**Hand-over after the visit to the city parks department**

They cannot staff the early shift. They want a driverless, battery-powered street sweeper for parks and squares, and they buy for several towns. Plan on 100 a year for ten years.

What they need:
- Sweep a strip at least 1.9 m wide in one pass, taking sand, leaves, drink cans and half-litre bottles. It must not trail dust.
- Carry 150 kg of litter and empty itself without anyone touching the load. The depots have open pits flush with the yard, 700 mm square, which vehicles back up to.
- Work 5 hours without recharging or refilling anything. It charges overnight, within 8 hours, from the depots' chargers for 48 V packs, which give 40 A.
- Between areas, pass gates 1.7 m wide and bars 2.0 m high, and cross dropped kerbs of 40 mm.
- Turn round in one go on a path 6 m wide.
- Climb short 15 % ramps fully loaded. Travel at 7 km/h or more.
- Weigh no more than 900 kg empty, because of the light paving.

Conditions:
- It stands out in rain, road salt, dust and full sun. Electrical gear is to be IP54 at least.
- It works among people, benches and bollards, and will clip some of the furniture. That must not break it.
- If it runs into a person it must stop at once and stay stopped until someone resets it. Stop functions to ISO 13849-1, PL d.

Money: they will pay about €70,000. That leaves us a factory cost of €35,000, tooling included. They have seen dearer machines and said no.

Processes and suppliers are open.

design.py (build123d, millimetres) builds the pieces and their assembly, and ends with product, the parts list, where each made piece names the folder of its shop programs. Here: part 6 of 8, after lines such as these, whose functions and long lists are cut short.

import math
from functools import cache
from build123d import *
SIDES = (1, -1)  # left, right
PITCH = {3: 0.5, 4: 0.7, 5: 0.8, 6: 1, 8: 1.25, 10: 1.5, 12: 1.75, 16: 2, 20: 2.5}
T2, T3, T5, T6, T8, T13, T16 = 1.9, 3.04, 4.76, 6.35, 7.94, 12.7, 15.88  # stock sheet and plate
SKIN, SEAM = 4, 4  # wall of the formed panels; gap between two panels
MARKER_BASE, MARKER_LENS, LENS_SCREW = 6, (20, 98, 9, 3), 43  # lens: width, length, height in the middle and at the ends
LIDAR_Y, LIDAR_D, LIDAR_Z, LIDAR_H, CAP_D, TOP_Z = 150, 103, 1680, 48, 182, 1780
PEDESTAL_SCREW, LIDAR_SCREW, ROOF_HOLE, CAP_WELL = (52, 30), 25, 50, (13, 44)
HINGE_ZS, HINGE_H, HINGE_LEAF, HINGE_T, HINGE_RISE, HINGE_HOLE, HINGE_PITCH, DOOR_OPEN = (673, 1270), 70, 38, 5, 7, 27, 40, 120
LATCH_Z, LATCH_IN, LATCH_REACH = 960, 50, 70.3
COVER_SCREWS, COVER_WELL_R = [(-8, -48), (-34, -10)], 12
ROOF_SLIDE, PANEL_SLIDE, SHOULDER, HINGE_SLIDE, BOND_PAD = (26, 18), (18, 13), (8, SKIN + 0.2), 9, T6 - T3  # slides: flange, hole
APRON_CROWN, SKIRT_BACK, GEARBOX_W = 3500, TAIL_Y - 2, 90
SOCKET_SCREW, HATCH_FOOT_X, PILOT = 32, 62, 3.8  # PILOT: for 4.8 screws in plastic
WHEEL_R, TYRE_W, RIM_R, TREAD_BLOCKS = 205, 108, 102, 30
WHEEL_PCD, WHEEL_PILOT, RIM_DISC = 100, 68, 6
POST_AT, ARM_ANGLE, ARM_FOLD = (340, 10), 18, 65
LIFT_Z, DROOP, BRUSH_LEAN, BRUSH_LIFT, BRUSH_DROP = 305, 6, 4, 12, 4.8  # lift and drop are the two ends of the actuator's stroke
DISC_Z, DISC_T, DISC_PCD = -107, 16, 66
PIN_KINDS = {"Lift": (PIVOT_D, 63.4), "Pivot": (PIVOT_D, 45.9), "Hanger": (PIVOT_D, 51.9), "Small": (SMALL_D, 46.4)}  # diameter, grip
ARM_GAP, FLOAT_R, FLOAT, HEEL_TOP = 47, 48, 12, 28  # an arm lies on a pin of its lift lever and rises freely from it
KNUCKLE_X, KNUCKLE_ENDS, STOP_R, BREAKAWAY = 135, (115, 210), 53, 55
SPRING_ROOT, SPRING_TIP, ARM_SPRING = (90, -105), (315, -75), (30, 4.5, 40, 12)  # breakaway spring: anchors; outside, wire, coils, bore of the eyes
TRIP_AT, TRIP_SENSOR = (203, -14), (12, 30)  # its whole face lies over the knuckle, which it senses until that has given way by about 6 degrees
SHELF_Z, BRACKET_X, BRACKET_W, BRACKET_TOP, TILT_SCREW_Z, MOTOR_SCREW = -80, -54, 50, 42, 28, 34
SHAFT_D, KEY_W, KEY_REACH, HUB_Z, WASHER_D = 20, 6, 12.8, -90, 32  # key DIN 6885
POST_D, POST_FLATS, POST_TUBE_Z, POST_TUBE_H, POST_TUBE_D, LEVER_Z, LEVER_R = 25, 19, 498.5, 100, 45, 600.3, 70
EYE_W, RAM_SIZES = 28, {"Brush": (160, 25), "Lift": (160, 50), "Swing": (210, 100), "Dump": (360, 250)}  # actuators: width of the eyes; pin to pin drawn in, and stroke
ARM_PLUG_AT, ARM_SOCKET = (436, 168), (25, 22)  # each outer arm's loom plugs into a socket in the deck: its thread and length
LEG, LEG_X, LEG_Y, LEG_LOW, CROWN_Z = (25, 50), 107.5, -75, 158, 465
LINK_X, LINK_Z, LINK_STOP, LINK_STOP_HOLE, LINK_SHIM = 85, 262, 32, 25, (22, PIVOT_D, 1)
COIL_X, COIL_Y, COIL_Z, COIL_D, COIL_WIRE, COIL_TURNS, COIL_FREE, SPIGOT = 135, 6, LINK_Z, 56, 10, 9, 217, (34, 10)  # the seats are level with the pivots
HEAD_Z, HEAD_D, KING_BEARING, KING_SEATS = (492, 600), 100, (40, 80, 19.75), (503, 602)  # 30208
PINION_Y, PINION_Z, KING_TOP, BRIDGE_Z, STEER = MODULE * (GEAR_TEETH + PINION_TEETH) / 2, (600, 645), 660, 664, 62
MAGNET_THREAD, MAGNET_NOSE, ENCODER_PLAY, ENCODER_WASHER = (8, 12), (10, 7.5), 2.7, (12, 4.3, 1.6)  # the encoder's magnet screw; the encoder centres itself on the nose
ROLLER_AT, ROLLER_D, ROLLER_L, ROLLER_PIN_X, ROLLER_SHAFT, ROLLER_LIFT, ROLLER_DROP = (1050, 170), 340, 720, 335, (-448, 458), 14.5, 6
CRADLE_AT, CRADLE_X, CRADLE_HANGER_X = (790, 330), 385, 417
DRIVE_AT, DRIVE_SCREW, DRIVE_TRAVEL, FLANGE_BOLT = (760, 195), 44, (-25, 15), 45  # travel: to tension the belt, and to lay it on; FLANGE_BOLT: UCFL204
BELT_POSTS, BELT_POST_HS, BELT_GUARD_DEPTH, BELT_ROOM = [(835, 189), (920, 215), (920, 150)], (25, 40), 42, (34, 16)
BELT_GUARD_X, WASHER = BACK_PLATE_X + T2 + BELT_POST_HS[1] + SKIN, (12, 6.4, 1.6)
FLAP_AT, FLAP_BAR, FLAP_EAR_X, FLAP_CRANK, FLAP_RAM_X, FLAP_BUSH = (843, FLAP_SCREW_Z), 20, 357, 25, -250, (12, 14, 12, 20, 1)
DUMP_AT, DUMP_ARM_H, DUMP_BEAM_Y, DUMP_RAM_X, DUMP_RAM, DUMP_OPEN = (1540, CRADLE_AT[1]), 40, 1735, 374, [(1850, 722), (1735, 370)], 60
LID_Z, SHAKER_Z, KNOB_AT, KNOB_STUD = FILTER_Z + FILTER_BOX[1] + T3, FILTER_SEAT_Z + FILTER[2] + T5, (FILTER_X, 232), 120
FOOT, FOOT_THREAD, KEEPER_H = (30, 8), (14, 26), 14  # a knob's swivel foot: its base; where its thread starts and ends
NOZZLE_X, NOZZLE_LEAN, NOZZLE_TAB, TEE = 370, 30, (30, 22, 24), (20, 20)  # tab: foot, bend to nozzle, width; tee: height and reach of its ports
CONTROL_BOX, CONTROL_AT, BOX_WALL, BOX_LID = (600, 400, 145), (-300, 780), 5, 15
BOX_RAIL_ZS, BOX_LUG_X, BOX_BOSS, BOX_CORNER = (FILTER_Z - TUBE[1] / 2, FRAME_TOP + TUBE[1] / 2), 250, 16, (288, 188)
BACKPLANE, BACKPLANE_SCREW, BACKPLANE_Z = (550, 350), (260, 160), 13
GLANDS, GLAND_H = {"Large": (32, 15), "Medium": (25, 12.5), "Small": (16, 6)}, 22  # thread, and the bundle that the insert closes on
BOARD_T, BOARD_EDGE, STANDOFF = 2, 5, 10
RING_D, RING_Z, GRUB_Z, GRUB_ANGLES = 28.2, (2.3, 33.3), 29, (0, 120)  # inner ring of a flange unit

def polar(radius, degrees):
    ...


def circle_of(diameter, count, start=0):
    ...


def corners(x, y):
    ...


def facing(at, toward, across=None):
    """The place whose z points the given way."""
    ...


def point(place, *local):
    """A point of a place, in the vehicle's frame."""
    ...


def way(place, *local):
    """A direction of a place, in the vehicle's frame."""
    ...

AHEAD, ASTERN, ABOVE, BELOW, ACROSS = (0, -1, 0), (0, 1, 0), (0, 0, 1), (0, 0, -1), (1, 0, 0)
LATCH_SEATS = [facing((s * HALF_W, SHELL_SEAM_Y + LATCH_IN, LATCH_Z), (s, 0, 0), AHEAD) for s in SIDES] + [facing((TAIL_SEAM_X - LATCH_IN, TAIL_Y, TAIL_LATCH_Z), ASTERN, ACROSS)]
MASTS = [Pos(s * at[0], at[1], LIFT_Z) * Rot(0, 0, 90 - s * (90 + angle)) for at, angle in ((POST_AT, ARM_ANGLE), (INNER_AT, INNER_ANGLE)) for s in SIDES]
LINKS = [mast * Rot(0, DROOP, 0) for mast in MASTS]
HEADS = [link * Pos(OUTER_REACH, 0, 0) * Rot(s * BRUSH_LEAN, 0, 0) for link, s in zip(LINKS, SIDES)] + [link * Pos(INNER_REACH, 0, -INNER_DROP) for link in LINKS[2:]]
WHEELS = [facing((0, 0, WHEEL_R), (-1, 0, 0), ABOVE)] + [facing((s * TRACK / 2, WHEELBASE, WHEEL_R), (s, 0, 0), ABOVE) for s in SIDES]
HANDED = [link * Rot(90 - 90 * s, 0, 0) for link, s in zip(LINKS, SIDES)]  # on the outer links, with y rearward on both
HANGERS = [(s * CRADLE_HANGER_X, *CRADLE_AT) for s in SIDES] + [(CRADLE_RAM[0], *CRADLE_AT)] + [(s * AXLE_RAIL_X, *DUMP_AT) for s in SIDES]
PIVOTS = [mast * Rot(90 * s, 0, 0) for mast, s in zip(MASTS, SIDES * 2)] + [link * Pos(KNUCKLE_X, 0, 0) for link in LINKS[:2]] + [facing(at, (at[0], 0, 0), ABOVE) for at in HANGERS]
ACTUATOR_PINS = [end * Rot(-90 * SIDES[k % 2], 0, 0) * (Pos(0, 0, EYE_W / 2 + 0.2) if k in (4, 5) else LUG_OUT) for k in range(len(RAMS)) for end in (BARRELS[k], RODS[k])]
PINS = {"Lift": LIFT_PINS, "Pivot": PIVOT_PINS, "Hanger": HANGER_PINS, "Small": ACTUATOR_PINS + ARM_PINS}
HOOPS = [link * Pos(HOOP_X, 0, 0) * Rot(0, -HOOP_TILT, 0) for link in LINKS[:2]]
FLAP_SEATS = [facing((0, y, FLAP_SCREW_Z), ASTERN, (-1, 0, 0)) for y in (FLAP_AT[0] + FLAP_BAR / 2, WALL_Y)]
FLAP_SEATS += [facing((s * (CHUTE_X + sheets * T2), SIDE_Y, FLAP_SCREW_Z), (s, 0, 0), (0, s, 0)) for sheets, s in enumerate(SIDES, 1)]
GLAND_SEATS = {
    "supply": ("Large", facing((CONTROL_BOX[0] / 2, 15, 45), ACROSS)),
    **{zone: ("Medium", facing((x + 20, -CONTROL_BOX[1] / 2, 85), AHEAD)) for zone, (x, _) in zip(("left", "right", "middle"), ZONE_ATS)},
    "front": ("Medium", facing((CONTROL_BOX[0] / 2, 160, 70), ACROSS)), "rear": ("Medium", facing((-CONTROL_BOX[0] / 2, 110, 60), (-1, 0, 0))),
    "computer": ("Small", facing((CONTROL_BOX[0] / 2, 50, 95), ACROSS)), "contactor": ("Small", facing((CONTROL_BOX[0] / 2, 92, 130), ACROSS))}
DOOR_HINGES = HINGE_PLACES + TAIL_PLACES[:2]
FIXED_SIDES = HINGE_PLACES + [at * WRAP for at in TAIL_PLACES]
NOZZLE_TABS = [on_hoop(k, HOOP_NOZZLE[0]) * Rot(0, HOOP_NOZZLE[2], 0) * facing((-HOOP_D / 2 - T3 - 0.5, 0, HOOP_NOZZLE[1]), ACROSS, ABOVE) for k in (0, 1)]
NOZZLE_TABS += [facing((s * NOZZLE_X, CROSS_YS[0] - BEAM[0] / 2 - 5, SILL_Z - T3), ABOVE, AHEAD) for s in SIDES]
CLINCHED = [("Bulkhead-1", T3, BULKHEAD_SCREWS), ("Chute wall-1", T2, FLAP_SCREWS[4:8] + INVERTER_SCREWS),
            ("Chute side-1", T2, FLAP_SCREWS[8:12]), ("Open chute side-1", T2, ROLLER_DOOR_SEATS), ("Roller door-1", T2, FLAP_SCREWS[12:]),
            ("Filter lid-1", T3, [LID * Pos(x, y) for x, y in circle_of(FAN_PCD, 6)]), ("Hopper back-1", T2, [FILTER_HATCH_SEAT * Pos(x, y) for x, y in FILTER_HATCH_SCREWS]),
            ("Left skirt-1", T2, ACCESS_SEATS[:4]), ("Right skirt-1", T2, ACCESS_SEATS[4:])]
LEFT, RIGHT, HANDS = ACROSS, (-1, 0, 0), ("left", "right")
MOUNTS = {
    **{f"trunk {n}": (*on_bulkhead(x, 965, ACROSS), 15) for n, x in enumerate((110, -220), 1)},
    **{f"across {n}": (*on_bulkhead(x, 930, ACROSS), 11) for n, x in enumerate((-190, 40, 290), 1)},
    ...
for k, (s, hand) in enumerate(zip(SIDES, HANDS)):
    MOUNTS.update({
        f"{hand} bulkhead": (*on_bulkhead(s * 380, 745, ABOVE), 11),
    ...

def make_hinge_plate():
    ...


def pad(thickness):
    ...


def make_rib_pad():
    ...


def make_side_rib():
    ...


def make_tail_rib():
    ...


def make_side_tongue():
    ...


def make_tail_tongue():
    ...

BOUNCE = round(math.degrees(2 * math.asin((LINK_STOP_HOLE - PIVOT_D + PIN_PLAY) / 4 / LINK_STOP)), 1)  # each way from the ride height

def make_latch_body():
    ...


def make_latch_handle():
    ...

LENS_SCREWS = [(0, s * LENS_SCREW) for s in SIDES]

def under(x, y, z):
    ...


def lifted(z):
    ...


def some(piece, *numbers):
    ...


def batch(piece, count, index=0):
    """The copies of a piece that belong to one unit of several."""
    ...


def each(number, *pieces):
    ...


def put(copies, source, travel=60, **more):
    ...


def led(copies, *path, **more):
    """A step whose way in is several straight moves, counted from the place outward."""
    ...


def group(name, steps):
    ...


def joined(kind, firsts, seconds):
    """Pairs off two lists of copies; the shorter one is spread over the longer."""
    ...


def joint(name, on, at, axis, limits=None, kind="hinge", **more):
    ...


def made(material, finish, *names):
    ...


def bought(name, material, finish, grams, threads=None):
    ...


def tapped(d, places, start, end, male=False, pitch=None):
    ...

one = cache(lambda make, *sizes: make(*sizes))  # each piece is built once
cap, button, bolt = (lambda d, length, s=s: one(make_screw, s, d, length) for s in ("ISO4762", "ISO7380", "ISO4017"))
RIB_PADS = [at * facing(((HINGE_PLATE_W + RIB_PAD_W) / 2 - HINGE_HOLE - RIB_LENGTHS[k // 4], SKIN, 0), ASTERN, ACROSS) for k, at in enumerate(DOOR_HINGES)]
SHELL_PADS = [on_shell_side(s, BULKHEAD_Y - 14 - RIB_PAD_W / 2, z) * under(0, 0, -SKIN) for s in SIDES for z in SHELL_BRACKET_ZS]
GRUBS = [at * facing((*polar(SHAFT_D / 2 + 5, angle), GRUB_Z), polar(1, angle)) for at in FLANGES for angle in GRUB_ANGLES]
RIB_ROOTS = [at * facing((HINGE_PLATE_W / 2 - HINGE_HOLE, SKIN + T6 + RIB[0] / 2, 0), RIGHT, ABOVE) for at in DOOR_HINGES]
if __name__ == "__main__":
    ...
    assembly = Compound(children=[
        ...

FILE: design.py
        *[at * facing((-HINGE_HOLE, SKIN, 0), ASTERN, ACROSS) * one(make_hinge_plate) for at in DOOR_HINGES],  # Hinge plate
        *[at * one(make_side_rib) for at in RIB_ROOTS[:4]],  # Side rib
        *[at * one(make_tail_rib) for at in RIB_ROOTS[4:]],  # Tail rib
        *[at * lifted(BOND_PAD) * one(make_rib_pad) for at in RIB_PADS],  # Rib pad
        *[at * one(pad, BOND_PAD) for at in RIB_PADS + SHELL_PADS],  # Bond pad
        *[at * facing((-HINGE_HOLE, -HINGE_T, s * HINGE_PITCH / 2), AHEAD) * button(6, 16) for at in DOOR_HINGES for s in SIDES],  # Door screw
        *[at * facing((HINGE_HOLE, -HINGE_T, s * HINGE_PITCH / 2), AHEAD) * button(6, 16) for at in FIXED_SIDES[:6] for s in SIDES],  # Hinge screw
        *[at * one(make_latch_body) for at in LATCH_SEATS],  # Latch body
        *[at * one(make_latch_handle) for at in LATCH_SEATS],  # Latch handle
        *[at * under(0, 0, -LATCH_REACH) * one(make_side_tongue) for at in LATCH_SEATS[:2]],  # Side tongue
        LATCH_SEATS[2] * under(0, 0, -LATCH_REACH) * make_tail_tongue(),  # Tail tongue-1
        *[at * under(0, 0, -LATCH_REACH - T6) * button(5, 12) for at in LATCH_SEATS],  # Tongue screw
    ])

    GREY, DARK, BLACK = "#c3c9d6 paint", "#3c4048 paint", "black paint"
    MIDDLE, M22 = [(0, 0)], dict(male=True, pitch=1.5)
    TRANSAXLE = "electric transaxle: 48 V 2.5 kW permanent-magnet motor with encoder and spring brake, gearbox 28:1, differential, IP54"
    SERVO = "servo gear motor 48 V 400 W with built-in CAN drive, planetary 50:1, 45 N m, IP54"
    BRUSH_MOTOR = "brushless gear motor 24 V 150 W with built-in drive, direction and speed inputs, 25:1, 120 rpm, 10 N m, M12 power socket, IP65"
    RAM_RATINGS = {"Brush": "1500 N, 12 mm/s", "Lift": "1500 N, 12 mm/s", "Swing": "1500 N, 12 mm/s, overload clutch", "Dump": "2500 N, 8 mm/s"}
    RAM_NAMES = {kind: f"electric linear actuator 24 V, {RAM_RATINGS[kind]}, stroke {stroke}, self-locking, adjustable end switches, potentiometer, M12 socket, IP65" for kind, (_, stroke) in RAM_SIZES.items()}
    PANEL_FILTER = "pleated polyester panel filter 500 x 350 x 70 with foam gasket"
    ROLLER_MOTOR = "brushless motor 48 V 750 W 2000 rpm with built-in drive, IP65"
    BLOWER = "centrifugal blower with brushless motor 48 V 500 W 2800 rpm and built-in drive, IP54"
    WHEEL, HEADLIGHT, CAMERA = "solid rubber wheel 4.00-8 on a steel rim", "LED ring headlight 24 V 18 W, IP54", "wide-angle camera, M22 barrel, power over coax, IP54"
    TAPER, FLANGE_UNIT = "taper roller bearing 30208, 40 x 80 x 19.75", "sealed two-bolt flange bearing for a 20 shaft, triple-lip seals"
    HINGE, LATCH = f"heavy surface hinge 76 x 70 with a stop at {DOOR_OPEN} degrees", "lockable quarter-turn lever latch with detent, grip adjustable from 65 to 75"
    ENCLOSURE = "glass-fibre polyester enclosure 600 x 400 x 160, IP66, gasketed lid, wall lugs, supplied tapped for glands"
    STOP = "emergency stop button 22 mm, 40 mm head, 2 NC, IP65"
    MARKER = "amber LED marker lamp 24 V 2 W, M8 socket, IP67"
    pieces = {
        **made("mild steel S235", BLACK, "Side rail", "Cross member", "Head beam", "Axle rail", "Axle hanger", "Axle foot", "Stand pad", "Deck", "Anchor stand", "Anchor ear", "Cradle hanger", "Cradle stop",
               "Short lug", "Tank stop", "Apron hanger", "Door jamb", "Mudguard", "Steering stop", "Front post", "Post", "Top rail", "Cross tube", "Filter rail", "Filter tray", "Filter stop", "Bulkhead",
               "Skirt tab", "Quarter stay", "Roof tab", "Lidar stand", "Antenna stand", "Outer mast", "Inner mast", "Mast lug", "Mast stop", "Left cradle arm", "Right cradle arm",
               "Idler arm", "Flap hanger", "Flap ear", "Flap bar", "Flap crank", "Nozzle tab", "Scuff strip", "Shell stay",
               "Dump anchor", "Dump arm", "Dump beam", "Filter guide", "Lower box rail", "Upper box rail",
               "Torque tube", "Cradle lug", "Filter lid", "Filter hatch", "Steering bridge", "Front gear guard", "Rear gear guard", "Belt back plate", "Hinge plate", "Side rib", "Tail rib", "Rib pad"),
        **made("mild steel S235", DARK, "Outer cheek", "Inner cheek", "Jaw", "Knuckle", "Arm tube", "Spring ear", "Tilt plate", "Motor bracket", "Left skirt", "Right skirt", "Access cover"),
        **made("stainless steel 304", BLACK, "Chute", "Chute side", "Open chute side", "Chute wall", "Roller door", "Hopper floor", "Hopper side", "Hopper back", "Hopper rim", "Dump door", "Dump wall"),
        **made("mild steel S235", "#7c8090 paint", "Fork crown", "Fork leg", "Spring spigot"),
        **made("mild steel S235", "zinc steel", "Swing lever", "End washer", "Thrust washer", "Inner spacer", "Outer spacer", "Long strip", "Short strip", "Filter clamp", "Tank strap",
               "Shell bracket", "Side tongue", "Tail tongue", "Lift lever", "Roller lever", "Roller sleeve", "Backplane", "Foot keeper", "Strap block"),
        **made("structural steel S355", BLACK, "Head tube", "Post tube", "Swing post", "Hinge tab"),
        **made("mild steel S235", "#262c44 paint", "Guard hoop"),
        **made("structural steel S355", "#7c8090 paint", "Kingpin", "Left link", "Right link", "Link pin"),
        **made("steel C45", "zinc steel", "Lift pin", "Pivot pin", "Hanger pin", "Front axle", "Front hub", "Brush hub", "Roller shaft"),
        **made("alloy steel 42CrMo4", "zinc steel", "Small pin"),
        **made("steel C45", "blackened steel", "Steering gear", "Steering pinion"),
        **made("spring steel", BLACK, "Fork spring"),
        **made("aluminium 5052-H32", "#2c3a5c paint", "Number plate"),

        **made("ASA", GREY, "Front shell", "Roof", "Apron", "Left door", "Right door", "Tail door", "Left quarter panel", "Right quarter panel"),
        **made("ASA", "#a9afc0 plastic", "Motor cover A", "Motor cover B"),
        **made("ASA", "black plastic", "Belt guard"),
        **made("PA12", GREY, "Left pod", "Right pod", "Rear pod", "Pedestal", "Charging well", "Hatch", "Sensor bezel"),
        **made("acetal (POM)", "#dde0e8 plastic", "Lidar cap"),
        **made("acrylic", "#0c0c18 plastic", "Visor"),
        **made("PA12", "grey plastic", "Exhaust duct"),
        **made("HDPE", "white plastic", "Water tank"),
        **made("rubber NR", "black rubber", "Litter flap", "Long flap", "Short flap", "Hatch gasket"),
        **made("foam", "black foam", "Duct seal"),  # soft EPDM, 10 thick, squeezed by 30 %
        **made("FR4", "green", "Zone board", "Vehicle controller"),
        # Screws that go into metal without a lock nut are set with medium threadlocker.
        **{name: {"bought": standard, "finish": "zinc steel"} for standard, names in {
            "ISO4017 M12x20": ["Wheel bolt"], "ISO4017 M10x25": ["Axle bolt", "Flange bolt", "Idler bolt"], "ISO4017 M8x25": ["Drive screw"],
            "ISO4762 M10x25": ["Head screw"], "ISO4762 M8x16": ["Bridge screw", "Battery screw", "Post screw"], "ISO4762 M8x20": ["End screw"], "ISO4762 M8x25": ["Disc screw", "Servo screw"],
            "ISO4762 M8x50": ["Strap screw"], "ISO4762 M6x10": ["Shell screw"], "ISO4762 M6x12": ["Pump screw", "Backplane screw"], "ISO4762 M6x14": ["Tilt screw"], "ISO4762 M6x16": ["Motor screw", "Cap screw"],
            "ISO4762 M4x10": ["Encoder screw", "Flap screw", "Case screw", "Fan screw"], "ISO4762 M4x12": ["Filter hatch screw"], "ISO4762 M4x8": ["Shaker screw"], "ISO4762 M3x6": ["Board screw"],
            "ISO7380 M6x10": ["Skirt screw"], "ISO7380 M6x12": ["Guard screw"], "ISO7380 M6x16": ["Door screw", "Hinge screw", "Plate screw"],
            "ISO7380 M5x12": ["Cover screw", "Socket screw", "Lidar screw", "Tongue screw", "Scuff screw"], "ISO7380 M4x6": ["Access screw", "Roller door screw"],
            "ISO4762 M6x25": ["Box lid screw"], "ISO4762 M6x45": ["Box screw"], "TAPPING 4.8x19": ["Pod screw", "Rear pod screw"], "TAPPING 4.8x22": ["Pedestal screw"],
            "ISO7040 M20": ["Lock nut"], "ISO7040 M8": ["Servo nut"], "ISO7040 M6": ["Plate nut", "Box nut"], "ISO4035 M10": ["Nozzle nut"], "ISO4035 M12x1": ["Trip nut"], "CLINCH M4": ["Clinch nut"],
            "DIN6799 12": ["Lift clip", "Pivot clip", "Hanger clip", "Link clip"], "DIN6799 8": ["Small clip"], "MAGNET 6x3": ["Hatch magnet"], "ISO7380 M3x8": ["Lens screw"],
            "ISO4026 M6x5": ["Grub screw"], "ISO2338 4x20": ["Hatch pin"], "ISO7089 M6": ["Washer"], "ISO4032 M8": ["Knob nut"], "DIN315 M8": ["Knob lock nut"],
        }.items() for name in names},
        **{name: bought("lock nut M22x1.5", "pa6", "black plastic", 3, tapped(22, MIDDLE, 0, 5, pitch=1.5)) for name in ("Sensor nut", "Panel nut", "Antenna nut", "Sounder nut")},
        **{name: bought("flanged plain bush 16 x 18 x 12, flange 24, plastic", "filled pa6 with solid lubricant", "dark grey plastic", 1.2) for name in ("Pivot bush", "Link bush")},
        "Post bush": bought("flanged plain bush 25 x 28 x 21.5, flange 35, plastic", "filled pa6 with solid lubricant", "dark grey plastic", 4.7),
        "Link shim": bought("shim ring 16 x 22 x 1, steel, DIN 988", "steel", "bright steel", 1.4),  # chosen from 0.1 to 2 to suit the welded fork
        "Shim pack": bought("pack of six shim rings 16 x 22 x 0.5, steel, DIN 988", "steel", "bright steel", 4.2),
        "Encoder washer": bought("heavy washer 4.3 x 12 x 1.6, DIN 7349", "steel", "zinc steel", 1.2),
        "Strap washer": bought("large washer 8.4 x 24 x 2, ISO 7093", "steel", "zinc steel", 6.2),
        "Rear axle": bought(TRANSAXLE, "steel", BLACK, 27000),
        "Traction motor": bought(TRANSAXLE, "aluminium", "aluminium", 18000),
        "Half shaft": bought(TRANSAXLE, "steel", "steel", 4200, tapped(12, circle_of(WHEEL_PCD, 4, 45), -3, -23)),
        "Tyre": bought(WHEEL, "rubber", "#34343c rubber", 11500),
        "Rim": bought(WHEEL, "steel", DARK, 3300),
        **{f"Wheel bearing {half}": bought("sealed ball bearing 6205-2RS, 25 x 52 x 15", "bearing steel 100Cr6", "ground steel", grams) for half, grams in (("outer", 90), ("inner", 38))},
        "Kingpin cup": bought(TAPER, "bearing steel 100Cr6", "ground steel", 139),
        "Kingpin cone": bought(TAPER, "bearing steel 100Cr6", "ground steel", 281),
        "Kingpin seal": bought("rotary shaft seal 50 x 80 x 8, nbr", "rubber", "black rubber", 45),
        "Gear key": bought("parallel key DIN 6885 B 10 x 8 x 22", "steel", "steel", 14),
        "Steering servo": bought(SERVO, "aluminium and steel", BLACK, 5800),
        "Steering shaft": bought(SERVO, "steel", "steel", 310, tapped(8, MIDDLE, PINION_Z[0] + 1, PINION_Z[0] + 23)),
        "Steering encoder": bought("absolute on-axis magnetic angle sensor, 24 V, 0 to 5 V out, IP67", "aluminium", "aluminium", 60),
        "Encoder magnet": bought("position marker for an on-axis angle sensor: diametrically magnetised disc in a non-magnetic screw M8x12", "stainless steel 316", "stainless steel", 11,
                                 tapped(MAGNET_THREAD[0], MIDDLE, 0, -MAGNET_THREAD[1], True)),
        "Brush motor": bought(BRUSH_MOTOR, "aluminium and steel", "#30364c paint", 3600, tapped(6, corners(MOTOR_SCREW, MOTOR_SCREW), SHELF_Z, SHELF_Z + 14) + [
            {"male": False, "d": 5, "pitch": PITCH[5], "from": [x, s * GEARBOX_W / 2, z], "to": [x, s * (GEARBOX_W / 2 - 12), z]} for s in SIDES for x, z in COVER_SCREWS]),
        "Brush shaft": bought(BRUSH_MOTOR, "steel", "steel", 230, tapped(8, MIDDLE, DISC_Z - DISC_T + 1, DISC_Z - DISC_T + 23)),
        "Outer disc": bought("side brush 610, nylon bristles in a PP disc", "pp", "#8d90a4 plastic", 1000),
        "Outer bristles": bought("side brush 610, nylon bristles in a PP disc", "nylon bristles", "#3b3e62 plastic", 1400),
        "Inner disc": bought("side brush 530, nylon bristles in a PP disc", "pp", "#8d90a4 plastic", 750),
        "Inner bristles": bought("side brush 530, nylon bristles in a PP disc", "nylon bristles", "#3b3e62 plastic", 1200),
        "Arm spring": bought("extension spring 30 x 4.5, 40 coils, free length 198.5 from pin to pin, 6.6 N/mm, initial tension 210 N, coned ends with eyes of 12", "spring steel", BLACK, 405),
        **{f"{kind} actuator": bought(name, "aluminium and zinc", BLACK, grams) for (kind, name), grams in zip(RAM_NAMES.items(), (700, 700, 780, 1020))},
        **{f"{kind} rod": bought(name, "stainless steel", "chrome", grams) for (kind, name), grams in zip(RAM_NAMES.items(), (200, 200, 280, 520))},
        "Trip sensor": bought("inductive proximity switch M12x1, 24 V, flush, range 4, with plug, IP67", "stainless steel", "stainless steel", 22, tapped(TRIP_SENSOR[0], MIDDLE, 0, TRIP_SENSOR[1], True, 1)),
        "Hoop edge": bought("self-adhesive EPDM safety contact edge 20 x 22 for a 16 tube, with an 8k2 end resistor, IP54", "rubber", "#262c44 rubber", 210),
        "Shoulder screw": bought("shoulder screw 12 x 16, M10, ISO 7379, 12.9", "steel", "blackened steel", 40, tapped(10, MIDDLE, 0, -16, True)),
        "Roller brush": bought("roller brush 340 x 720, eight rows of PP bristles, slotted core", "pp", "#3b3e62 plastic", 6500),
        "Roller pin": bought("spring pin ISO 8752 6 x 80", "spring steel", "blackened steel", 11),
        "Flange unit": bought(FLANGE_UNIT, "cast iron", "green paint", 388),
        "Flange unit ring": bought(FLANGE_UNIT, "bearing steel 100Cr6", "bright steel", 72, [
            {"male": False, "d": 6, "pitch": PITCH[6], "from": [*polar(RING_D / 2, angle), GRUB_Z], "to": [*polar(SHAFT_D / 2, angle), GRUB_Z]} for angle in GRUB_ANGLES]),
        "Roller motor": bought(ROLLER_MOTOR, "aluminium and steel", DARK, 6500, tapped(8, corners(DRIVE_SCREW, DRIVE_SCREW), 0, -18)),
        "Roller motor shaft": bought(ROLLER_MOTOR, "steel", "steel", 250),
        "Motor pulley": bought("V-belt pulley SPZ 56 with taper clamp bush 19", "cast iron", "blackened steel", 330),
        "Roller pulley": bought("V-belt pulley SPZ 200 with taper clamp bush 20", "cast iron", "blackened steel", 2100),
        "Belt": {**bought("cogged V-belt XPZ 1000, 9.7 x 8", "rubber", "black rubber", 62), "flexible": True},
        "Filter": bought(PANEL_FILTER, "polyester", "white plastic", 2200),
        "Filter gasket": bought(PANEL_FILTER, "foam", "black foam", 20),
        "Clamp pad": bought("self-adhesive rubber pad 30 x 4", "rubber", "black rubber", 3),
        "Filter buffer": bought("self-adhesive rubber buffer 30 x 46", "rubber", "black rubber", 36),
        "Star knob": bought("star knob 40, M8x120 stud, DIN 6336", "steel and pa6", "black plastic", 62, tapped(8, MIDDLE, 0, KNOB_STUD, True)),
        "Swivel foot": bought("swivel thrust foot 30 with ball joint, female M8", "steel", "zinc steel", 55, tapped(8, MIDDLE, *FOOT_THREAD[::-1])),
        "Dump seal": bought("self-adhesive hollow EPDM sponge profile 20 x 18, joined to a ring", "foam", "black foam", 170),
        "Door seal": bought("hollow EPDM sponge edge seal 12 x 14, joined to a ring", "foam", "black foam", 190),
        "Brow seal": bought("self-adhesive EPDM sponge edge seal, 12 wide, cut to length", "foam", "black foam", 20),
        "Eave seal": bought("self-adhesive EPDM sponge edge seal 12 x 6, cut to length", "foam", "black foam", 15),
        "Tank pad": bought("self-adhesive EPDM sponge pad 60 x 25 x 10", "foam", "black foam", 4),
        "Strap liner": bought("self-adhesive EPDM strip 40 x 3, cut to length", "rubber", "black rubber", 230),
        "Flap bush": bought("flanged plain bush 12 x 14 x 12, flange 20, plastic", "filled pa6 with solid lubricant", "dark grey plastic", 0.9),
        "Shaker": bought("vibration motor 24 V 50 W, enclosed, IP54", "aluminium and steel", "aluminium", 1300),
        "Fan housing": bought(BLOWER, "aluminium and steel", "aluminium", 8500),
        "Fan impeller": bought(BLOWER, "aluminium", "aluminium", 1100),
        "Filler elbow": bought("EPDM push-in filler elbow 50 with cap", "rubber", "black rubber", 70),
        "Tank cap": bought("EPDM push-in filler elbow 50 with cap", "rubber", "black rubber", 60),
        "Drain plug": bought("EPDM push-in drain plug 20", "rubber", "black rubber", 15),
        "Level switch": bought("side-mounted level switch 24 V in an EPDM push-in grommet 20, IP54", "rubber", "black rubber", 30),
        "Tank strainer": bought("EPDM push-in tank outlet 20 with strainer, for hose of 8 mm bore", "rubber", "black rubber", 15),
        "Pump": bought("diaphragm pump 24 V 40 W, 5 bar, with pressure switch and two outlets, IP54", "steel and pp", BLACK, 900),
        "Nozzle": bought("flat spray nozzle M10, 0.1 l/min, with anti-drip check valve, for 6 mm hose", "stainless steel", "stainless steel", 18, tapped(10, MIDDLE, 0, -16, True)),
        "Nozzle tee": bought("push-in tee for 6 mm hose with a female M10 branch", "stainless steel", "stainless steel", 45, tapped(10, MIDDLE, 0, TEE[0] - 4)),
        "Battery": bought("LiFePO4 battery 51.2 V 230 Ah with BMS, protection, thermistors and main fuse, IP54", "steel case", "#39506e paint", 108000),
        "Power box": bought("power distribution box 48 V 150 A, IP65: isolator, key relay, precharge, two contactors in series with mirror contacts, charge contactor with pilot relay, branch fuses, booted plugs", "aluminium", "aluminium", 4200),
        "Converter": bought("potted DC/DC converter 48 V to 24 V, 1500 W, common minus, IP67, three fused outputs on leads", "aluminium", "aluminium", 2800),
        "Logic supply": bought("potted DC/DC converter 48 V to 24 V, 240 W, common minus, IP67, fused output on leads", "aluminium", "aluminium", 750),
        "Control box": bought(ENCLOSURE, "glass-fibre polyester", "grey plastic", 4900, tapped(6, corners(*BACKPLANE_SCREW), BACKPLANE_Z, BACKPLANE_Z - 10) + tapped(6, corners(*BOX_CORNER), CONTROL_BOX[2], CONTROL_BOX[2] - 14) + [
            {"male": False, "d": GLANDS[size][0], "pitch": 1.5, "from": point(seat), "to": point(seat, 0, 0, -BOX_WALL)} for size, seat in GLAND_SEATS.values()]),
        "Box lid": bought(ENCLOSURE, "glass-fibre polyester", "grey plastic", 2350),
        **{f"{size} gland": bought(f"cable gland M{thread}x1.5, IP68, with a sealing insert that has a hole for each wire", "pa6", "black plastic", thread - 10, tapped(thread, MIDDLE, 0, -BOX_WALL - 3, **M22))
           for size, (thread, _) in GLANDS.items()},
        "Safety controller": bought("safety controller 24 V, PL e: two-channel stop inputs with cross-fault test, four 8k2 edge inputs, three interlock inputs, monitored manual reset, three safe outputs, contactor monitoring, CAN", "pc", "yellow plastic", 350),
        "Computer": bought("fanless navigation computer 24 V 80 W with GNSS, IMU, Ethernet switch and cellular modem, sealed M12 and SMA sockets, IP67", "aluminium", "black anodised aluminium", 3200),
        "Inverter": bought("traction inverter 48 V 150 A with CAN and brake output, IP67", "aluminium", "aluminium", 2800),
        **{name: bought(f"hexagon standoff M6 x {h}, male and female", "steel", "zinc steel", grams, tapped(6, MIDDLE, 0, -9, True) + tapped(6, MIDDLE, h, h - 10))
           for name, h, grams in zip(("Plate post", "Guard post"), BELT_POST_HS, (17, 27))},
        "Standoff": bought("hexagon standoff M3 x 10, male and female", "brass", "brass", 2, tapped(3, MIDDLE, 0, -6, True) + tapped(3, MIDDLE, STANDOFF, STANDOFF - 7)),
        "Deck grommet": bought("rubber grommet for a 40 hole", "rubber", "black rubber", 7),
        "Bulkhead grommet": bought("rubber grommet for a 50 hole", "rubber", "black rubber", 8),
        "Satellite antenna": bought("GNSS antenna, M22 stud, IP54", "asa", "white plastic", 160, tapped(22, MIDDLE, 0, -16, **M22)),
        "Radio antenna": bought("cellular puck antenna, IP54", "asa", "dark grey plastic", 12),
        "Headlight": bought(HEADLIGHT, "aluminium", "chrome", 480),
        "Headlight ring": bought(HEADLIGHT, "pc", "white plastic", 18),
        "Headlight lens": bought(HEADLIGHT, "pc", "white plastic", 30),
        "Main camera": bought("front camera 8 MP, power over coax, IP54", "aluminium", DARK, 220),
        "Main camera lens": bought("front camera 8 MP, power over coax, IP54", "glass", "black plastic", 12),
        "Camera": bought(CAMERA, "aluminium", GREY, 35, tapped(22, MIDDLE, 0, -30, **M22)),
        "Camera lens": bought(CAMERA, "glass", "black plastic", 3),
        "Pod camera": bought("fisheye dome camera, power over coax, IP54", "aluminium", GREY, 210),
        "Pod camera lens": bought("fisheye dome camera, power over coax, IP54", "glass", "#1c3450 plastic", 25),
        "Sonar": bought("ultrasonic sensor 24 V, M22 barrel, IP54", "pbt", "#aab0bc plastic", 16, tapped(22, MIDDLE, 0, -20, **M22)),
        "Lidar": bought("32-line lidar, power over Ethernet, 12 W, IP54", "aluminium and pc", "#0c0c18 plastic", 800, tapped(5, corners(LIDAR_SCREW, LIDAR_SCREW), 0, 10) + tapped(6, MIDDLE, LIDAR_H, LIDAR_H - 10)),
        "Marker lamp": bought(MARKER, "abs", "black plastic", 18, tapped(3, LENS_SCREWS, MARKER_BASE, 0)),
        "Marker lens": bought(MARKER, "acrylic", "#e08a14 plastic", 12),
        "Beacon": bought("amber LED beacon 24 V 5 W, M8 socket, IP67", "pc", "#e8940c plastic", 110),
        "Tail lamp": bought("red LED tail lamp 24 V 2 W, M8 socket, IP67", "acrylic", "#b01820 plastic", 30),
        "Side lamp": bought("red LED side lamp 24 V 1 W, M8 socket, IP67", "acrylic", "#701c34 plastic", 13),
        "Charging socket": bought("charging socket 60 V 50 A with a pilot contact, which the plug bridges to minus, IP54", "pa6", "black plastic", 190, tapped(5, corners(SOCKET_SCREW, SOCKET_SCREW), -SKIN, -SKIN - 9)),
        **{name: bought("self-adhesive safety contact edge 22 x 36 with an 8k2 end resistor, IP54", "rubber", "#262c44 rubber", grams) for name, grams in (("Bumper strip", 330), ("Tail edge", 450))},
        "Stop button": bought(STOP, "pa6", "yellow plastic", 30, tapped(22, MIDDLE, 0, -40, **M22)),
        "Stop button head": bought(STOP, "pa6", "red plastic", 14),
        "Key switch": bought("panel key switch 22 mm, 2 positions, maintained, key free in both, 1 NO, IP65", "zinc and pa6", "chrome", 60, tapped(22, MIDDLE, 0, -40, **M22)),
        "Reset button": bought("industrial push button 22 mm, momentary, 1 NO, IP65", "pa6", "blue plastic", 30, tapped(22, MIDDLE, 0, -40, **M22)),
        "Sounder": bought("panel sounder 24 V 1 W, 100 dB, M22 barrel, IP65", "pc", "black plastic", 40, tapped(22, MIDDLE, 0, -20, **M22)),
        "Arm socket": bought("M23 panel receptacle, 16 crimp contacts, M25x1.5 barrel, IP67", "brass", "nickel", 60, tapped(ARM_SOCKET[0], MIDDLE, 0, -ARM_SOCKET[1], **M22)),
        "Arm socket nut": bought("lock nut M25x1.5", "brass", "nickel", 12, tapped(ARM_SOCKET[0], MIDDLE, 0, 5, pitch=1.5)),
        "Fixed leaf": bought(HINGE, "stainless steel", BLACK, 150),
        "Moving leaf": bought(HINGE, "stainless steel", BLACK, 95),
        "Latch body": bought(LATCH, "zinc", BLACK, 220, tapped(22, MIDDLE, 0, -70, **M22)),
        "Latch handle": bought(LATCH, "zinc", "chrome", 130, tapped(5, MIDDLE, -LATCH_REACH - T6, 16 - LATCH_REACH - T6)),
        "Tie mount": bought("bonded cable tie mount 20 x 20", "pa6", "black plastic", 1),
        "Lid grommet": bought("rubber membrane grommet for a 25 hole", "rubber", "black rubber", 4),
        "Blank cap": bought("self-adhesive cover cap 30 x 1.5", "asa", "#c3c9d6 plastic", 1.1),
        **{name: bought(f"flanged shoulder screw M6 for plastic panels, flange {slide[0]}, shoulder 8 x 4.2", "stainless steel", "stainless steel", grams, tapped(6, MIDDLE, -SHOULDER[1], WASHER[2] - 12, True))
           for name, slide, grams in (("Roof screw", ROOF_SLIDE, 11), ("Panel screw", PANEL_SLIDE, 7.5))},
        "Bond pad": bought("structural acrylic foam tape, cut pad 50 x 70 x 3.3", "acrylic foam", "grey foam", 10),
    }

    OUTWARD = LEFT, RIGHT
    UNITS = [f"{hand} {place}" for place in ("outer", "inner") for hand in HANDS]
    bodies, joints, loops, stops, drives, springs, joins = {"frame": ["Deck-1"]}, [], [], [], [], [], []
    MOUNT_COPIES = dict(zip(MOUNTS, batch("Tie mount", len(MOUNTS))))
    GLAND_COPIES = {name: f"{kind} gland-{n}" for kind in GLANDS for n, name in enumerate([name for name, (size, _) in GLAND_SEATS.items() if size == kind], 1)}

    def moving(name, copies, *place, **more):
        bodies[name] = copies
        joints.append(joint(name, *place, **more))

    def pinned(kind, *numbers):
        return some(f"{kind} pin", *numbers) + some(f"{kind} clip", *numbers)

    def pin_steps(kind, *numbers):
        return [step for n in numbers for at in [PINS[kind][n - 1]] for step in (put(f"{kind} pin-{n}", way(at), PIN_KINDS[kind][1] + 9), put(f"{kind} clip-{n}", way(at, -1, 0, 0), 20))]

    def shimmed(*numbers):
        return pinned("Hanger", *numbers) + [pack for n in numbers for pack in batch("Shim pack", 2, n - 1)]

    def shim_steps(source, *numbers):
        return [step for n in numbers for step in (put(f"Shim pack-{2 * n - 1}", source, 100), put(f"Shim pack-{2 * n}", source, 100), *pin_steps("Hanger", n))]

    def bush_steps(n):
        return [put(bush, way(PIVOTS[n - 1], 0, 0, s), 20) for bush, s in zip(batch("Pivot bush", 2, n - 1), SIDES)]

    def mount_steps(part=None):
        """The tie mounts of the front shell, of the backplane, or all the others."""
        from_behind = ("pump tie", "left hose", "right hose", "trunk", "across")
        return [led(MOUNT_COPIES[name], way(at, 0, 0, 40), *[(0, 400, 0)] * name.startswith(from_behind))
                for name, (carrier, at, _) in MOUNTS.items() if part == (carrier if carrier in each(1, "Front shell", "Backplane") else None)]

    def sideways(copies, travel=60):
        """The first half of the copies comes from the left, the second from the right."""
        return [put(copies[:len(copies) // 2], LEFT, travel), put(copies[len(copies) // 2:], RIGHT, travel)]

    # ---- Thin sheets get their nuts at the press
    order, nuts = [], iter(batch("Clinch nut", sum(len(places) for *_, places in CLINCHED)))
    for sheet, _, places in CLINCHED:
        steps = [put(next(nuts), way(at, 0, 0, -1), 10) for at in places]
        joins += joined("press", [step["put"][0] for step in steps], sheet)
        order.append(group(sheet.lower(), [put(sheet, ABOVE), *steps] + [put(batch("Knob nut", 4), BELOW)] * (sheet == "Filter lid-1")))

    # ---- The welded frame (MIG)
    RAILS, TOP_RAILS = batch("Side rail", 2), batch("Top rail", 2)
    for side, rail, top in zip((1, 2), RAILS, TOP_RAILS):
        joins += joined("weld", batch("Cross member", 3) + ["Cross member-5", "Deck-1"] + each(side, "Post", "Shell stay") + batch("Skirt tab", 4, side - 1) + batch("Quarter stay", 2, side - 1), rail)
        joins += joined("weld", batch("Cross tube", 3) + each(side, "Front post", "Post") + batch("Roof tab", 3, side - 1), top)
        joins += joined("weld", ["Cross member-3", "Cross member-5"] + each(side, "Axle hanger", "Hopper side") + [f"Cradle hanger-{side + 3}"], f"Axle rail-{side}")
        joins += joined("weld", each(1, "Chute wall", "Hopper floor", "Hopper back", "Filter tray"), f"Hopper side-{side}")
        joins += joined("weld", "Cross member-4", f"Head beam-{side}") + joined("weld", ["Chute-1", "Chute wall-1"], ("Chute side-1", "Open chute side-1")[side - 1])
        joins += joined("weld", each(side, "Flap ear", "Flap hanger") + [f"Nozzle tab-{side + 2}"], ["Chute-1", "Cross member-2", "Cross member-1"])
        joins += joined("weld", each(side, "Head beam", "Anchor stand", "Short lug", "Tank stop", "Inner mast", "Front post"), "Deck-1")
        joins += joined("weld", ["Cross tube-4", f"Post-{side + 2}", "Filter tray-1"], f"Filter rail-{side}")
        joins += joined("weld", each(side, "Axle foot", "Anchor ear", "Cradle hanger", "Front post", "Post", "Antenna stand"), each(side, "Axle hanger", "Anchor stand") + ["Cross member-2", "Bulkhead-1", "Cross tube-4", "Cross tube-1"])
        joins += joined("weld", ["Cross member-5", "Cross tube-3"], f"Post-{side + 2}") + joined("weld", [f"Skirt tab-{side + 8}", f"Dump anchor-{side}"], "Cross member-5")
        joins += joined("weld", [rail, top] + each(side, "Front post", "Post"), f"Door jamb-{side}") + joined("weld", [rail, "Cross member-3"], f"Mudguard-{side}") + joined("weld", f"Stand pad-{side}", rail)
    joins += joined("weld", each(1, "Chute wall", "Filter stop", "Filter lid", "Hopper back") + batch("Filter guide", 3), "Filter tray-1") + joined("weld", batch("Knob nut", 4) + ["Hopper back-1"], "Filter lid-1")
    joins += joined("weld", ["Bulkhead-1"] + some("Cross tube", 4, 1, 2), each(1, "Lower box rail", "Upper box rail"))
    joins += joined("weld", ["Hopper floor-1", "Hopper back-1"], ["Chute wall-1", "Cross member-5"]) + joined("weld", ["Hopper floor-1", "Hopper back-1"] + batch("Hopper side", 2), "Hopper rim-1")
    joins += joined("weld", some("Cross member", 1, 2, 4) + some("Steering stop", 2, 3) + ["Apron hanger-1"], "Deck-1") + joined("weld", batch("Hinge tab", 8), some("Post", 1, 2, 4, 3))
    joins += joined("weld", ["Chute wall-1", "Lidar stand-1", "Cradle hanger-3"], ["Cross member-3", "Cross tube-1", "Cross member-2"]) + joined("weld", batch("Mast lug", 8), batch("Outer mast", 2) + batch("Inner mast", 2))
    joins += joined("weld", batch("Mast stop", 4) + ["Cradle stop-1"], batch("Outer mast", 2) + batch("Inner mast", 2) + ["Deck-1"])
    order += [
        put(RAILS, ABOVE), put(batch("Cross member", 3) + ["Cross member-5"], ABOVE, 80), put(batch("Axle rail", 2), ABOVE, 80), put(batch("Axle hanger", 2), BELOW),
        put(batch("Cradle hanger", len(HANGERS)) + batch("Flap hanger", 2) + some("Nozzle tab", 3, 4), BELOW), put(batch("Axle foot", 2) + batch("Stand pad", 2), BELOW),
        put("@chute wall-1", AHEAD), put("@chute side-1", AHEAD), put("@open chute side-1", AHEAD), put("Chute-1", (0, -1, 1), 30), put(batch("Flap ear", 2), AHEAD),
        put(batch("Hopper side", 2), ABOVE, 200), put("Hopper floor-1", ABOVE, 600), put(batch("Dump anchor", 2), ABOVE),
        put("Deck-1", ABOVE), put("Cross member-4", ABOVE), put(batch("Head beam", 2), ABOVE, 100),
        put(batch("Anchor stand", 2) + batch("Tank stop", 2), ABOVE), put(batch("Anchor ear", 2), ABOVE), put(batch("Inner mast", 2) + batch("Short lug", 2) + some("Steering stop", 2, 3) + ["Apron hanger-1"], BELOW),
        *[put(f"Mast lug-{2 * k + n}", way(MASTS[k], 0, -s, 0), 30) for k in (2, 3) for n, s in zip((1, 2), SIDES)], put(some("Mast stop", 3, 4) + ["Cradle stop-1"], BELOW),
        put(batch("Front post", 2) + batch("Post", 4), ABOVE), put("@bulkhead-1", AHEAD), put("Cross tube-4", AHEAD), put(batch("Filter rail", 2) + ["Lower box rail-1"], ABOVE),
        put("@hopper back-1", ABOVE, 750), led("Filter tray-1", (0, -6, 0), (0, 0, 500)), put(batch("Filter guide", 3) + ["Filter stop-1"], ABOVE, 200), put("@filter lid-1", ABOVE, 200),
        put(TOP_RAILS, ABOVE), put(batch("Cross tube", 3), ABOVE), put("Upper box rail-1", ABOVE), put(["Lidar stand-1"] + batch("Antenna stand", 2), AHEAD),
        put(["Hopper rim-1"] + batch("Mudguard", 2), BELOW), *sideways(batch("Door jamb", 2)), *sideways(batch("Hinge tab", 4), 80),
        put(some("Hinge tab", 5, 6), RIGHT, 90), put(some("Hinge tab", 7, 8), LEFT, 90), *sideways(batch("Skirt tab", 8), 80), put(some("Skirt tab", 9, 10), ASTERN, 80),
        *sideways(batch("Roof tab", 6), 80), *sideways(batch("Quarter stay", 4), 80), *sideways(batch("Shell stay", 2), 80), led(batch("Nozzle tee", 2), (0, -18, 12), (0, -60, 0), (0, 0, -500)),
    ]

    # ---- Rear axle. One motor drives both wheels through the differential; each is listed with half of its torque
    order += [put(["Rear axle-1", "Traction motor-1"] + batch("Half shaft", 2), BELOW, 100), put(batch("Axle bolt", 8), BELOW, 30)]
    for k, hand in enumerate(HANDS):
        wheel = each(k + 2, "Tyre", "Rim")
        moving(f"{hand} wheel", wheel + [f"Half shaft-{k + 1}"] + batch("Wheel bolt", 4, k + 1), "frame", point(WHEELS[k + 1]), ACROSS)
        drives.append({"joint": f"{hand} wheel", "by": ["Rear axle-1", f"Half shaft-{k + 1}"], "rated": 105, "peak": 260, "speed": 620, "brake": True})
        order += [put(wheel, OUTWARD[k], 150), put(batch("Wheel bolt", 4, k + 1), OUTWARD[k], 30)]

    # ---- Fork and steering. The springs go over their spigots shortened in a compressor; the order slides them in
    LEGS, TRAILING, CONES, CUPS = batch("Fork leg", 2), ["Left link-1", "Right link-1"], batch("Kingpin cone", 2), batch("Kingpin cup", 2)
    moving("steering", each(1, "Fork crown", "Kingpin", "Gear key", "Steering gear", "Thrust washer", "Encoder magnet", "Steering stop") + ["Lock nut-2"] + LEGS + CONES + batch("Link bush", 4)
           + batch("Spring spigot", 2) + batch("Fork spring", 2), "frame", (0, 0, KING_SEATS[0]), ABOVE, [-STEER, STEER])
    moving("steering pinion", ["Steering pinion-1", "Steering shaft-1", "End washer-7", "End screw-7"], "frame", (0, PINION_Y, BRIDGE_Z), ABOVE)
    moving("springing", TRAILING + each(1, "Front axle", "Inner spacer", "Lock nut") + batch("Link pin", 4) + batch("Link clip", 2) + batch("Link shim", 2) + some("Spring spigot", 3, 4) + batch("Outer spacer", 2)
           + batch("Wheel bearing inner", 2), "steering", (0, LEG_Y, LINK_Z), ACROSS, [-BOUNCE, BOUNCE])  # it drops below the ride height as the wheel is unloaded
    moving("front wheel", each(1, "Front hub", "Tyre", "Rim") + batch("Wheel bolt", 4) + batch("Wheel bearing outer", 2), "springing", (0, 0, WHEEL_R), ACROSS)
    stops += [{"joint": "springing", "at": end, "between": ["Link pin-2", "Fork leg-1"]} for end in (-BOUNCE, BOUNCE)]
    stops += [{"joint": "steering", "at": s * STEER, "between": some("Steering stop", 1, n)} for n, s in zip((2, 3), SIDES)]  # the controller keeps 2 degrees short of them
    springs += [{"copy": f"Fork spring-{n}", "from": ["steering", [s * COIL_X, COIL_Y, CROWN_Z]], "to": ["springing", [s * COIL_X, COIL_Y, COIL_Z]]} for n, s in zip((1, 2), SIDES)]
    drives.append({"joint": "steering", "by": ["Steering servo-1", "Steering shaft-1"], "rated": 150, "peak": 220, "speed": 45, "brake": False})  # the drive's current limit sets the peak
    joins += joined("weld", each(1, "Kingpin", "Steering stop") + LEGS + batch("Spring spigot", 2), "Fork crown-1") + joined("weld", batch("Link pin", 4), TRAILING) + joined("weld", some("Spring spigot", 3, 4), TRAILING)
    joins += joined("press", batch("Link bush", 4), LEGS) + joined("press", batch("Wheel bearing outer", 2), "Front hub-1") + joined("press", CUPS + ["Kingpin seal-1"], "Head tube-1")
    joins += joined("weld", ["Front gear guard-1", "Rear gear guard-1"], "Steering bridge-1")
    joins += joined("press", CONES[0], "Kingpin-1") + joined("snap", batch("Link clip", 2), some("Link pin", 1, 3))
    order += [
        *[group(f"{hand} link", [put(TRAILING[k], ABOVE), put(batch("Link pin", 2, k), OUTWARD[k]), put(f"Spring spigot-{k + 3}", ABOVE), put(f"Link shim-{k + 1}", OUTWARD[k])]) for k, hand in enumerate(HANDS)],
        group("front wheel", [put("Front hub-1", ABOVE), put(each(1, "Wheel bearing outer", "Wheel bearing inner"), RIGHT), put("Inner spacer-1", LEFT, 90),
                              put(each(2, "Wheel bearing outer", "Wheel bearing inner"), LEFT), put(each(1, "Tyre", "Rim"), RIGHT, 120), put(batch("Wheel bolt", 4), RIGHT), *sideways(some("Outer spacer", 2, 1))]),
        group("fork", [put("Fork crown-1", ABOVE), put(each(1, "Kingpin", "Steering stop"), ABOVE), put(LEGS + batch("Spring spigot", 2), BELOW), put(some("Link bush", 1, 4), LEFT, 20), put(some("Link bush", 2, 3), RIGHT, 20),
                       put("@left link", RIGHT, 45), put("@right link", LEFT, 45), put(batch("Link clip", 2), BELOW, 25), put(batch("Fork spring", 2), ASTERN, 80),
                       put("@front wheel", BELOW, 250), put("Front axle-1", LEFT, 240), put("Lock nut-1", RIGHT, 40)]),
        group("head tube", [put("Head tube-1", ABOVE), put([CUPS[0], CONES[0]], BELOW), put("Kingpin seal-1", BELOW)]),
        put("@head tube", BELOW, 120), put(batch("Head screw", 4), ABOVE, 100), put("@fork", BELOW, 200), put([CUPS[1], CONES[1]], ABOVE, 90), put("Gear key-1", LEFT, 20),
        put("Steering gear-1", ABOVE, 70), put("Thrust washer-1", ABOVE), put("Lock nut-2", ABOVE), put("Encoder magnet-1", ABOVE),
        group("steering drive", [put("Steering bridge-1", ABOVE), put("Front gear guard-1", AHEAD), put("Rear gear guard-1", ASTERN), put(["Steering servo-1", "Steering shaft-1"], ABOVE, 90),
                                 put(batch("Servo screw", 4), ABOVE, 30), put(batch("Servo nut", 4), BELOW, 150), put("Steering pinion-1", BELOW, 150),
                                 put("End washer-7", BELOW, 150), put("End screw-7", BELOW, 150)]),
        put("@steering drive", ABOVE, 160), put(batch("Bridge screw", 4), ABOVE), put("Steering encoder-1", ABOVE), put(batch("Encoder washer", 2), ABOVE), put(batch("Encoder screw", 2), ABOVE),
        put("Sounder-1", BELOW), put("Sounder nut-1", ABOVE), put("Pump-1", ABOVE, 1100), put(batch("Pump screw", 2), ABOVE, 1100),
    ]

    # ---- Litter flap: it swings forward and up, and lets cans and bottles pass under the chute's front edge
    CRANKS, FLAP_BUSHES = batch("Flap crank", 2), batch("Flap bush", 2)
    moving("litter flap", each(1, "Flap bar", "Litter flap", "Long strip") + CRANKS + batch("Flap screw", 4) + batch("Shoulder screw", 2) + pinned("Small", 16), "frame", (0, *FLAP_AT), RIGHT, [0, 90])
    drives.append({"joint": "litter flap", "by": each(2, "Lift actuator", "Lift rod"), "rated": 35, "peak": 37, "speed": 20, "brake": True})
    joins += joined("weld", CRANKS, "Flap bar-1") + joined("press", FLAP_BUSHES, batch("Flap ear", 2))
    order += [group("litter flap", [put("Flap bar-1", ABOVE), put(CRANKS, (0, -1, -1)), put("Litter flap-1", ASTERN), put("Long strip-1", ASTERN), put(batch("Flap screw", 4), ASTERN)]),
              *sideways(FLAP_BUSHES[::-1], 20), put("@litter flap", BELOW), *sideways(batch("Shoulder screw", 2))]

    # ---- Roller. Lowered, it floats on the road under its own weight. A worn one is drawn off its shaft to the right, once access cover, idler arm and roller door are off.
    ARMS, BEARING_RINGS = ["Left cradle arm-1", "Right cradle arm-1"], batch("Flange unit ring", 2)
    GUARD = [batch("Guard post", 3), ["Belt guard-1"], batch("Washer", 3), batch("Guard screw", 3)]
    moving("roller lift", batch("Roller lever", 2) + pinned("Pivot", 3) + pinned("Lift", 9) + pinned("Small", 14), "frame", HANGERS[2], ACROSS, [-ROLLER_DROP, ROLLER_LIFT])
    moving("roller float", ARMS + each(1, "Idler arm", "Torque tube", "Roller motor", "Belt", "Belt back plate") + batch("Plate post", 3) + batch("Cradle lug", 2) + batch("Flange unit", 2)
           + batch("Flange bolt", 4) + batch("Idler bolt", 2) + batch("Drive screw", 4) + sum(GUARD, []) + shimmed(1, 2), "roller lift", (0, *CRADLE_AT), ACROSS, [0, FLOAT], holds_by="load")
    moving("roller", each(1, "Roller shaft", "Roller brush", "Roller pulley", "Roller pin", "Roller sleeve") + BEARING_RINGS + batch("Grub screw", 4), "roller float", (0, *ROLLER_AT), RIGHT)
    moving("roller motor", ["Roller motor shaft-1", "Motor pulley-1"], "roller float", (CRADLE_X, *DRIVE_AT), RIGHT)
    stops += [{"joint": "roller float", "at": end, "between": ["Cradle lug-1", "Lift pin-9"]} for end in (0, FLOAT)]
    drives += [{"joint": "roller lift", "by": each(1, "Lift actuator", "Lift rod"), "rated": 195, "peak": 210, "speed": 4.9, "brake": True},
               {"joint": "roller", "by": ["Roller motor-1", "Roller motor shaft-1"], "rated": 12, "peak": 25, "speed": 3300, "brake": False}]
    joins += joined("weld", ARMS + batch("Cradle lug", 2), "Torque tube-1") + joined("press", "Roller pin-1", "Roller shaft-1")
    joins += joined("clamp", "Roller pulley-1", "Roller shaft-1") + joined("clamp", "Motor pulley-1", "Roller motor shaft-1")  # each is drawn as one with its taper bush

    def bearing_steps(k):
        return [put(each(k + 1, "Flange unit", "Flange unit ring"), OUTWARD[k], 70), put(batch("Flange bolt", 2, k), OUTWARD[k]), *[put(f"Grub screw-{n + 1}", way(GRUBS[n]), 20) for n in (2 * k, 2 * k + 1)]]

    order += [
        group("roller shaft", [put("Roller shaft-1", ABOVE), put("Roller pin-1", BELOW, 90)]),
        group("cradle", [put("Torque tube-1", ABOVE), *sideways(batch("Cradle lug", 2), 500), *sideways(ARMS), put("@roller shaft", RIGHT, 100), *bearing_steps(0),
                         put(["Roller motor-1", "Roller motor shaft-1"], RIGHT, 90), put(batch("Drive screw", 4), LEFT), put(batch("Plate post", 3), LEFT), put("Belt back plate-1", LEFT),
                         put(["Motor pulley-1", "Roller pulley-1"], LEFT), {"put": ["Belt-1"], "in_place": "wound"}]),
        *bush_steps(7), *bush_steps(8), *bush_steps(9), put(batch("Roller lever", 2), BELOW), *pin_steps("Pivot", 3),
        put("@cradle", BELOW, 300), *shim_steps(AHEAD, 1, 2), *pin_steps("Lift", 9), *[put(copies, LEFT, 80) for copies in GUARD],
        put("Roller brush-1", RIGHT, 920), put("Roller sleeve-1", RIGHT, 100), put("@roller door-1", RIGHT, 150), put(batch("Roller door screw", 4), RIGHT),
        put("Idler arm-1", RIGHT), put(batch("Idler bolt", 2), RIGHT), *bearing_steps(1),
    ]
    for k, rubber, strip in ((1, "Long flap-1", "Long strip-2"), (2, "Short flap-1", "Short strip-1"), (3, "Short flap-2", "Short strip-2")):
        order += [put(rubber, BELOW), put(strip, way(FLAP_SEATS[k]), 5), put(batch("Flap screw", 4, k), way(FLAP_SEATS[k]), 15)]

    # ---- Brush units. Lowered, each floats on the road under its own weight; at any lift, its mast's stop ends the rise.
    joins += joined("press", batch("Pivot bush", 2 * len(PIVOTS)), [copy for piece in ("Outer mast", "Inner mast", "Knuckle") for copy in batch(piece, 2)] + batch("Cradle hanger", len(HANGERS)))
    joins += joined("press", batch("Post bush", 4), batch("Post tube", 2)) + joined("weld", batch("Swing post", 2), batch("Outer mast", 2))
    for kind, places in PINS.items():
        joins += joined("snap", batch(f"{kind} clip", len(places)), batch(f"{kind} pin", len(places)))

    for k, unit in enumerate(UNITS):
        n, s, hand, link, outer = k + 1, SIDES[k % 2], HANDS[k % 2], LINKS[k], k < 2
        top, bottom, hinge = way(HEADS[k]), way(HEADS[k], 0, 0, -1), (point(link), way(link, 0, -1, 0))
        brush = each(k % 2 + 1, *(("Outer disc", "Outer bristles") if outer else ("Inner disc", "Inner bristles")))
        head = each(n, "Tilt plate", "Motor bracket", "Brush motor") + batch("Tilt screw", 2, k) + batch("Motor screw", 4, k)
        head_steps = [put(f"Motor bracket-{n}", way(link, 1, 0, 0), 30), *[led(screw, way(link, -20, 0, 0), way(link, 0, 0, 150 * t)) for screw, t in zip(batch("Tilt screw", 2, k), SIDES)],
                      put(each(n, "Brush motor", "Brush shaft"), top, 180), put(batch("Motor screw", 4, k), bottom), put(f"Brush hub-{n}", bottom), put(f"End washer-{n}", bottom), put(f"End screw-{n}", bottom)]
        if outer:
            moving(f"{hand} swing", each(n, "Outer mast", "Mast stop", "Swing post", "Swing lever") + batch("Mast lug", 2, k) + each(n + 4, "End washer", "End screw") + pinned("Small", 2 * k + 1, 2 * k + 10)
                   + batch("Pivot bush", 2, k) + [MOUNT_COPIES[f"{hand} outer mast"]], "frame", point(MASTS[k], 0, 0, POST_TUBE_Z - LIFT_Z), (0, 0, -s), [0, ARM_FOLD])
        moving(f"{unit} lift", batch("Lift lever", 2, k) + pinned("Lift", n, n + 4) + pinned("Small", 2 * n), f"{hand} swing" if outer else "frame", *hinge, [-BRUSH_DROP, BRUSH_LIFT])
        if outer:
            cheeks, jaws, ears = batch("Outer cheek", 2, k), batch("Jaw", 2, k), batch("Spring ear", 2, k)
            root_pin, tip_pin, stop_pin = (len(ACTUATOR_PINS) + 3 * k + m for m in (1, 2, 3))
            moving(f"{unit} float", cheeks + jaws + each(n, "Arm spring", "Trip sensor", "Trip nut") + pinned("Pivot", n) + pinned("Small", root_pin), f"{unit} lift", *hinge, [0, FLOAT], holds_by="load")
            moving(f"{hand} breakaway", each(n, "Knuckle", "Arm tube", "Guard hoop", "Hoop edge", "Motor cover A", "Motor cover B", "Nozzle tab", "Nozzle", "Nozzle nut") + ears + head + batch("Cover screw", 4, k)
                   + pinned("Small", tip_pin, stop_pin) + batch("Pivot bush", 2, k + 4), f"{unit} float", point(link, KNUCKLE_X, 0, 0), way(HANDED[k]), [0, BREAKAWAY])
            stops += [{"joint": f"{hand} breakaway", "at": end, "between": [f"Small pin-{stop_pin}", jaws[0]]} for end in (0, BREAKAWAY)]
            springs.append({"copy": f"Arm spring-{n}", "from": [f"{unit} float", point(HANDED[k], *SPRING_ROOT, 0)], "to": [f"{hand} breakaway", point(HANDED[k], *SPRING_TIP, 0)]})
            drives.append({"joint": f"{hand} swing", "by": each(n, "Swing actuator", "Swing rod"), "rated": 87, "peak": 105, "speed": 10, "brake": True})
            joins += joined("weld", cheeks, jaws[0]) + joined("weld", cheeks, jaws[1]) + joined("weld", each(n, "Knuckle", "Tilt plate", "Guard hoop") + ears, f"Arm tube-{n}")
            joins += joined("weld", f"Nozzle tab-{n}", f"Guard hoop-{n}") + joined("glue", f"Hoop edge-{n}", f"Guard hoop-{n}")
            order += [
                group(f"{hand} arm", [put(f"Arm tube-{n}", ABOVE), put(f"Knuckle-{n}", way(link, -1, 0, 0)), put(f"Tilt plate-{n}", way(link, 1, 0, 0)),
                                      *[put(ear, way(HANDED[k], 0, 0, t)) for ear, t in zip(ears, SIDES)], put(f"Guard hoop-{n}", way(link)), put(f"Nozzle tab-{n}", way(NOZZLE_TABS[k], 1, 0, 0)),
                                      put(f"Hoop edge-{n}", way(HOOPS[k], 0, 0, -1), 30), *bush_steps(n + 4), *head_steps]),
                group(f"{hand} mast", [put(f"Outer mast-{n}", ABOVE), put(f"Mast stop-{n}", BELOW), put(f"Swing post-{n}", ABOVE), *[put(lug, way(MASTS[k], 0, -t, 0)) for lug, t in zip(batch("Mast lug", 2, k), SIDES)], *bush_steps(n)]),
                group(unit, [put(jaws[0], ABOVE), put(cheeks, way(HANDED[k], 0, 0, -1)), put(jaws[1], way(HANDED[k], 0, 0, -1)), put(f"@{hand} arm", way(link, 1, 0, 0), 120), *pin_steps("Pivot", n),
                             put(f"Trip sensor-{n}", way(link)), put(f"Trip nut-{n}", way(link)), put(f"Arm spring-{n}", way(HANDED[k], 0, -1, 0)), *pin_steps("Small", root_pin, tip_pin, stop_pin)]),
                put(f"Post tube-{n}", BELOW, 110), put(batch("Post screw", 4, k), ABOVE, 100),
                put(f"Post bush-{2 * k + 1}", ABOVE), put(f"Post bush-{2 * n}", BELOW), put(f"@{hand} mast", BELOW, 140), put(f"Swing lever-{n}", ABOVE), put(f"End washer-{n + 4}", ABOVE), put(f"End screw-{n + 4}", ABOVE),
            ]
        else:
            cheeks = batch("Inner cheek", 2, k - 2)
            moving(f"{unit} float", cheeks + head, f"{unit} lift", *hinge, [0, FLOAT], holds_by="load")
            joins += joined("weld", cheeks, f"Tilt plate-{n}")
            order += [group(unit, [put(f"Tilt plate-{n}", ABOVE), put(cheeks, way(link, -1, 0, 0)), *head_steps]), *bush_steps(n)]
        moving(f"{unit} brush", each(n, "Brush shaft", "Brush hub", "End washer", "End screw") + brush + batch("Disc screw", 4, k), f"{hand} breakaway" if outer else f"{unit} float",
               point(HEADS[k], 0, 0, SHELF_Z), way(HEADS[k], 0, 0, -s))
        stops += [{"joint": f"{unit} float", "at": end, "between": [cheeks[0], f"Lift pin-{n + 4}"]} for end in (0, FLOAT)]
        drives += [{"joint": f"{unit} lift", "by": each(n, "Brush actuator", "Brush rod"), "rated": 120, "peak": 127, "speed": 8, "brake": True},
                   {"joint": f"{unit} brush", "by": each(n, "Brush motor", "Brush shaft"), "rated": 10, "peak": 15, "speed": 720, "brake": False}]
        order += [*[put(lever, way(link, 0, -t, 0), 30) for lever, t in zip(batch("Lift lever", 2, k), SIDES)], put(f"@{unit}", way(link, 1, 0, 0), 100),
                  *pin_steps("Lift", n, n + 4), put(brush, bottom, 32), put(batch("Disc screw", 4, k), bottom, 30)]

    # ---- Dump door: the hopper's bottom swings down, and the load slides out into a pit or onto a heap behind the axle
    # With the door shut its actuator has 10 of stroke left, and its end switch is set to the seal's squeeze.
    DUMP_ARMS, DUMP_LUGS = batch("Dump arm", 2), batch("Short lug", 2, 1)
    moving("dump door", each(1, "Dump beam", "Dump door", "Dump seal") + batch("Dump wall", 2) + DUMP_ARMS + DUMP_LUGS + shimmed(3, 4) + pinned("Small", 18), "frame", (0, *DUMP_AT), RIGHT, [0, DUMP_OPEN])
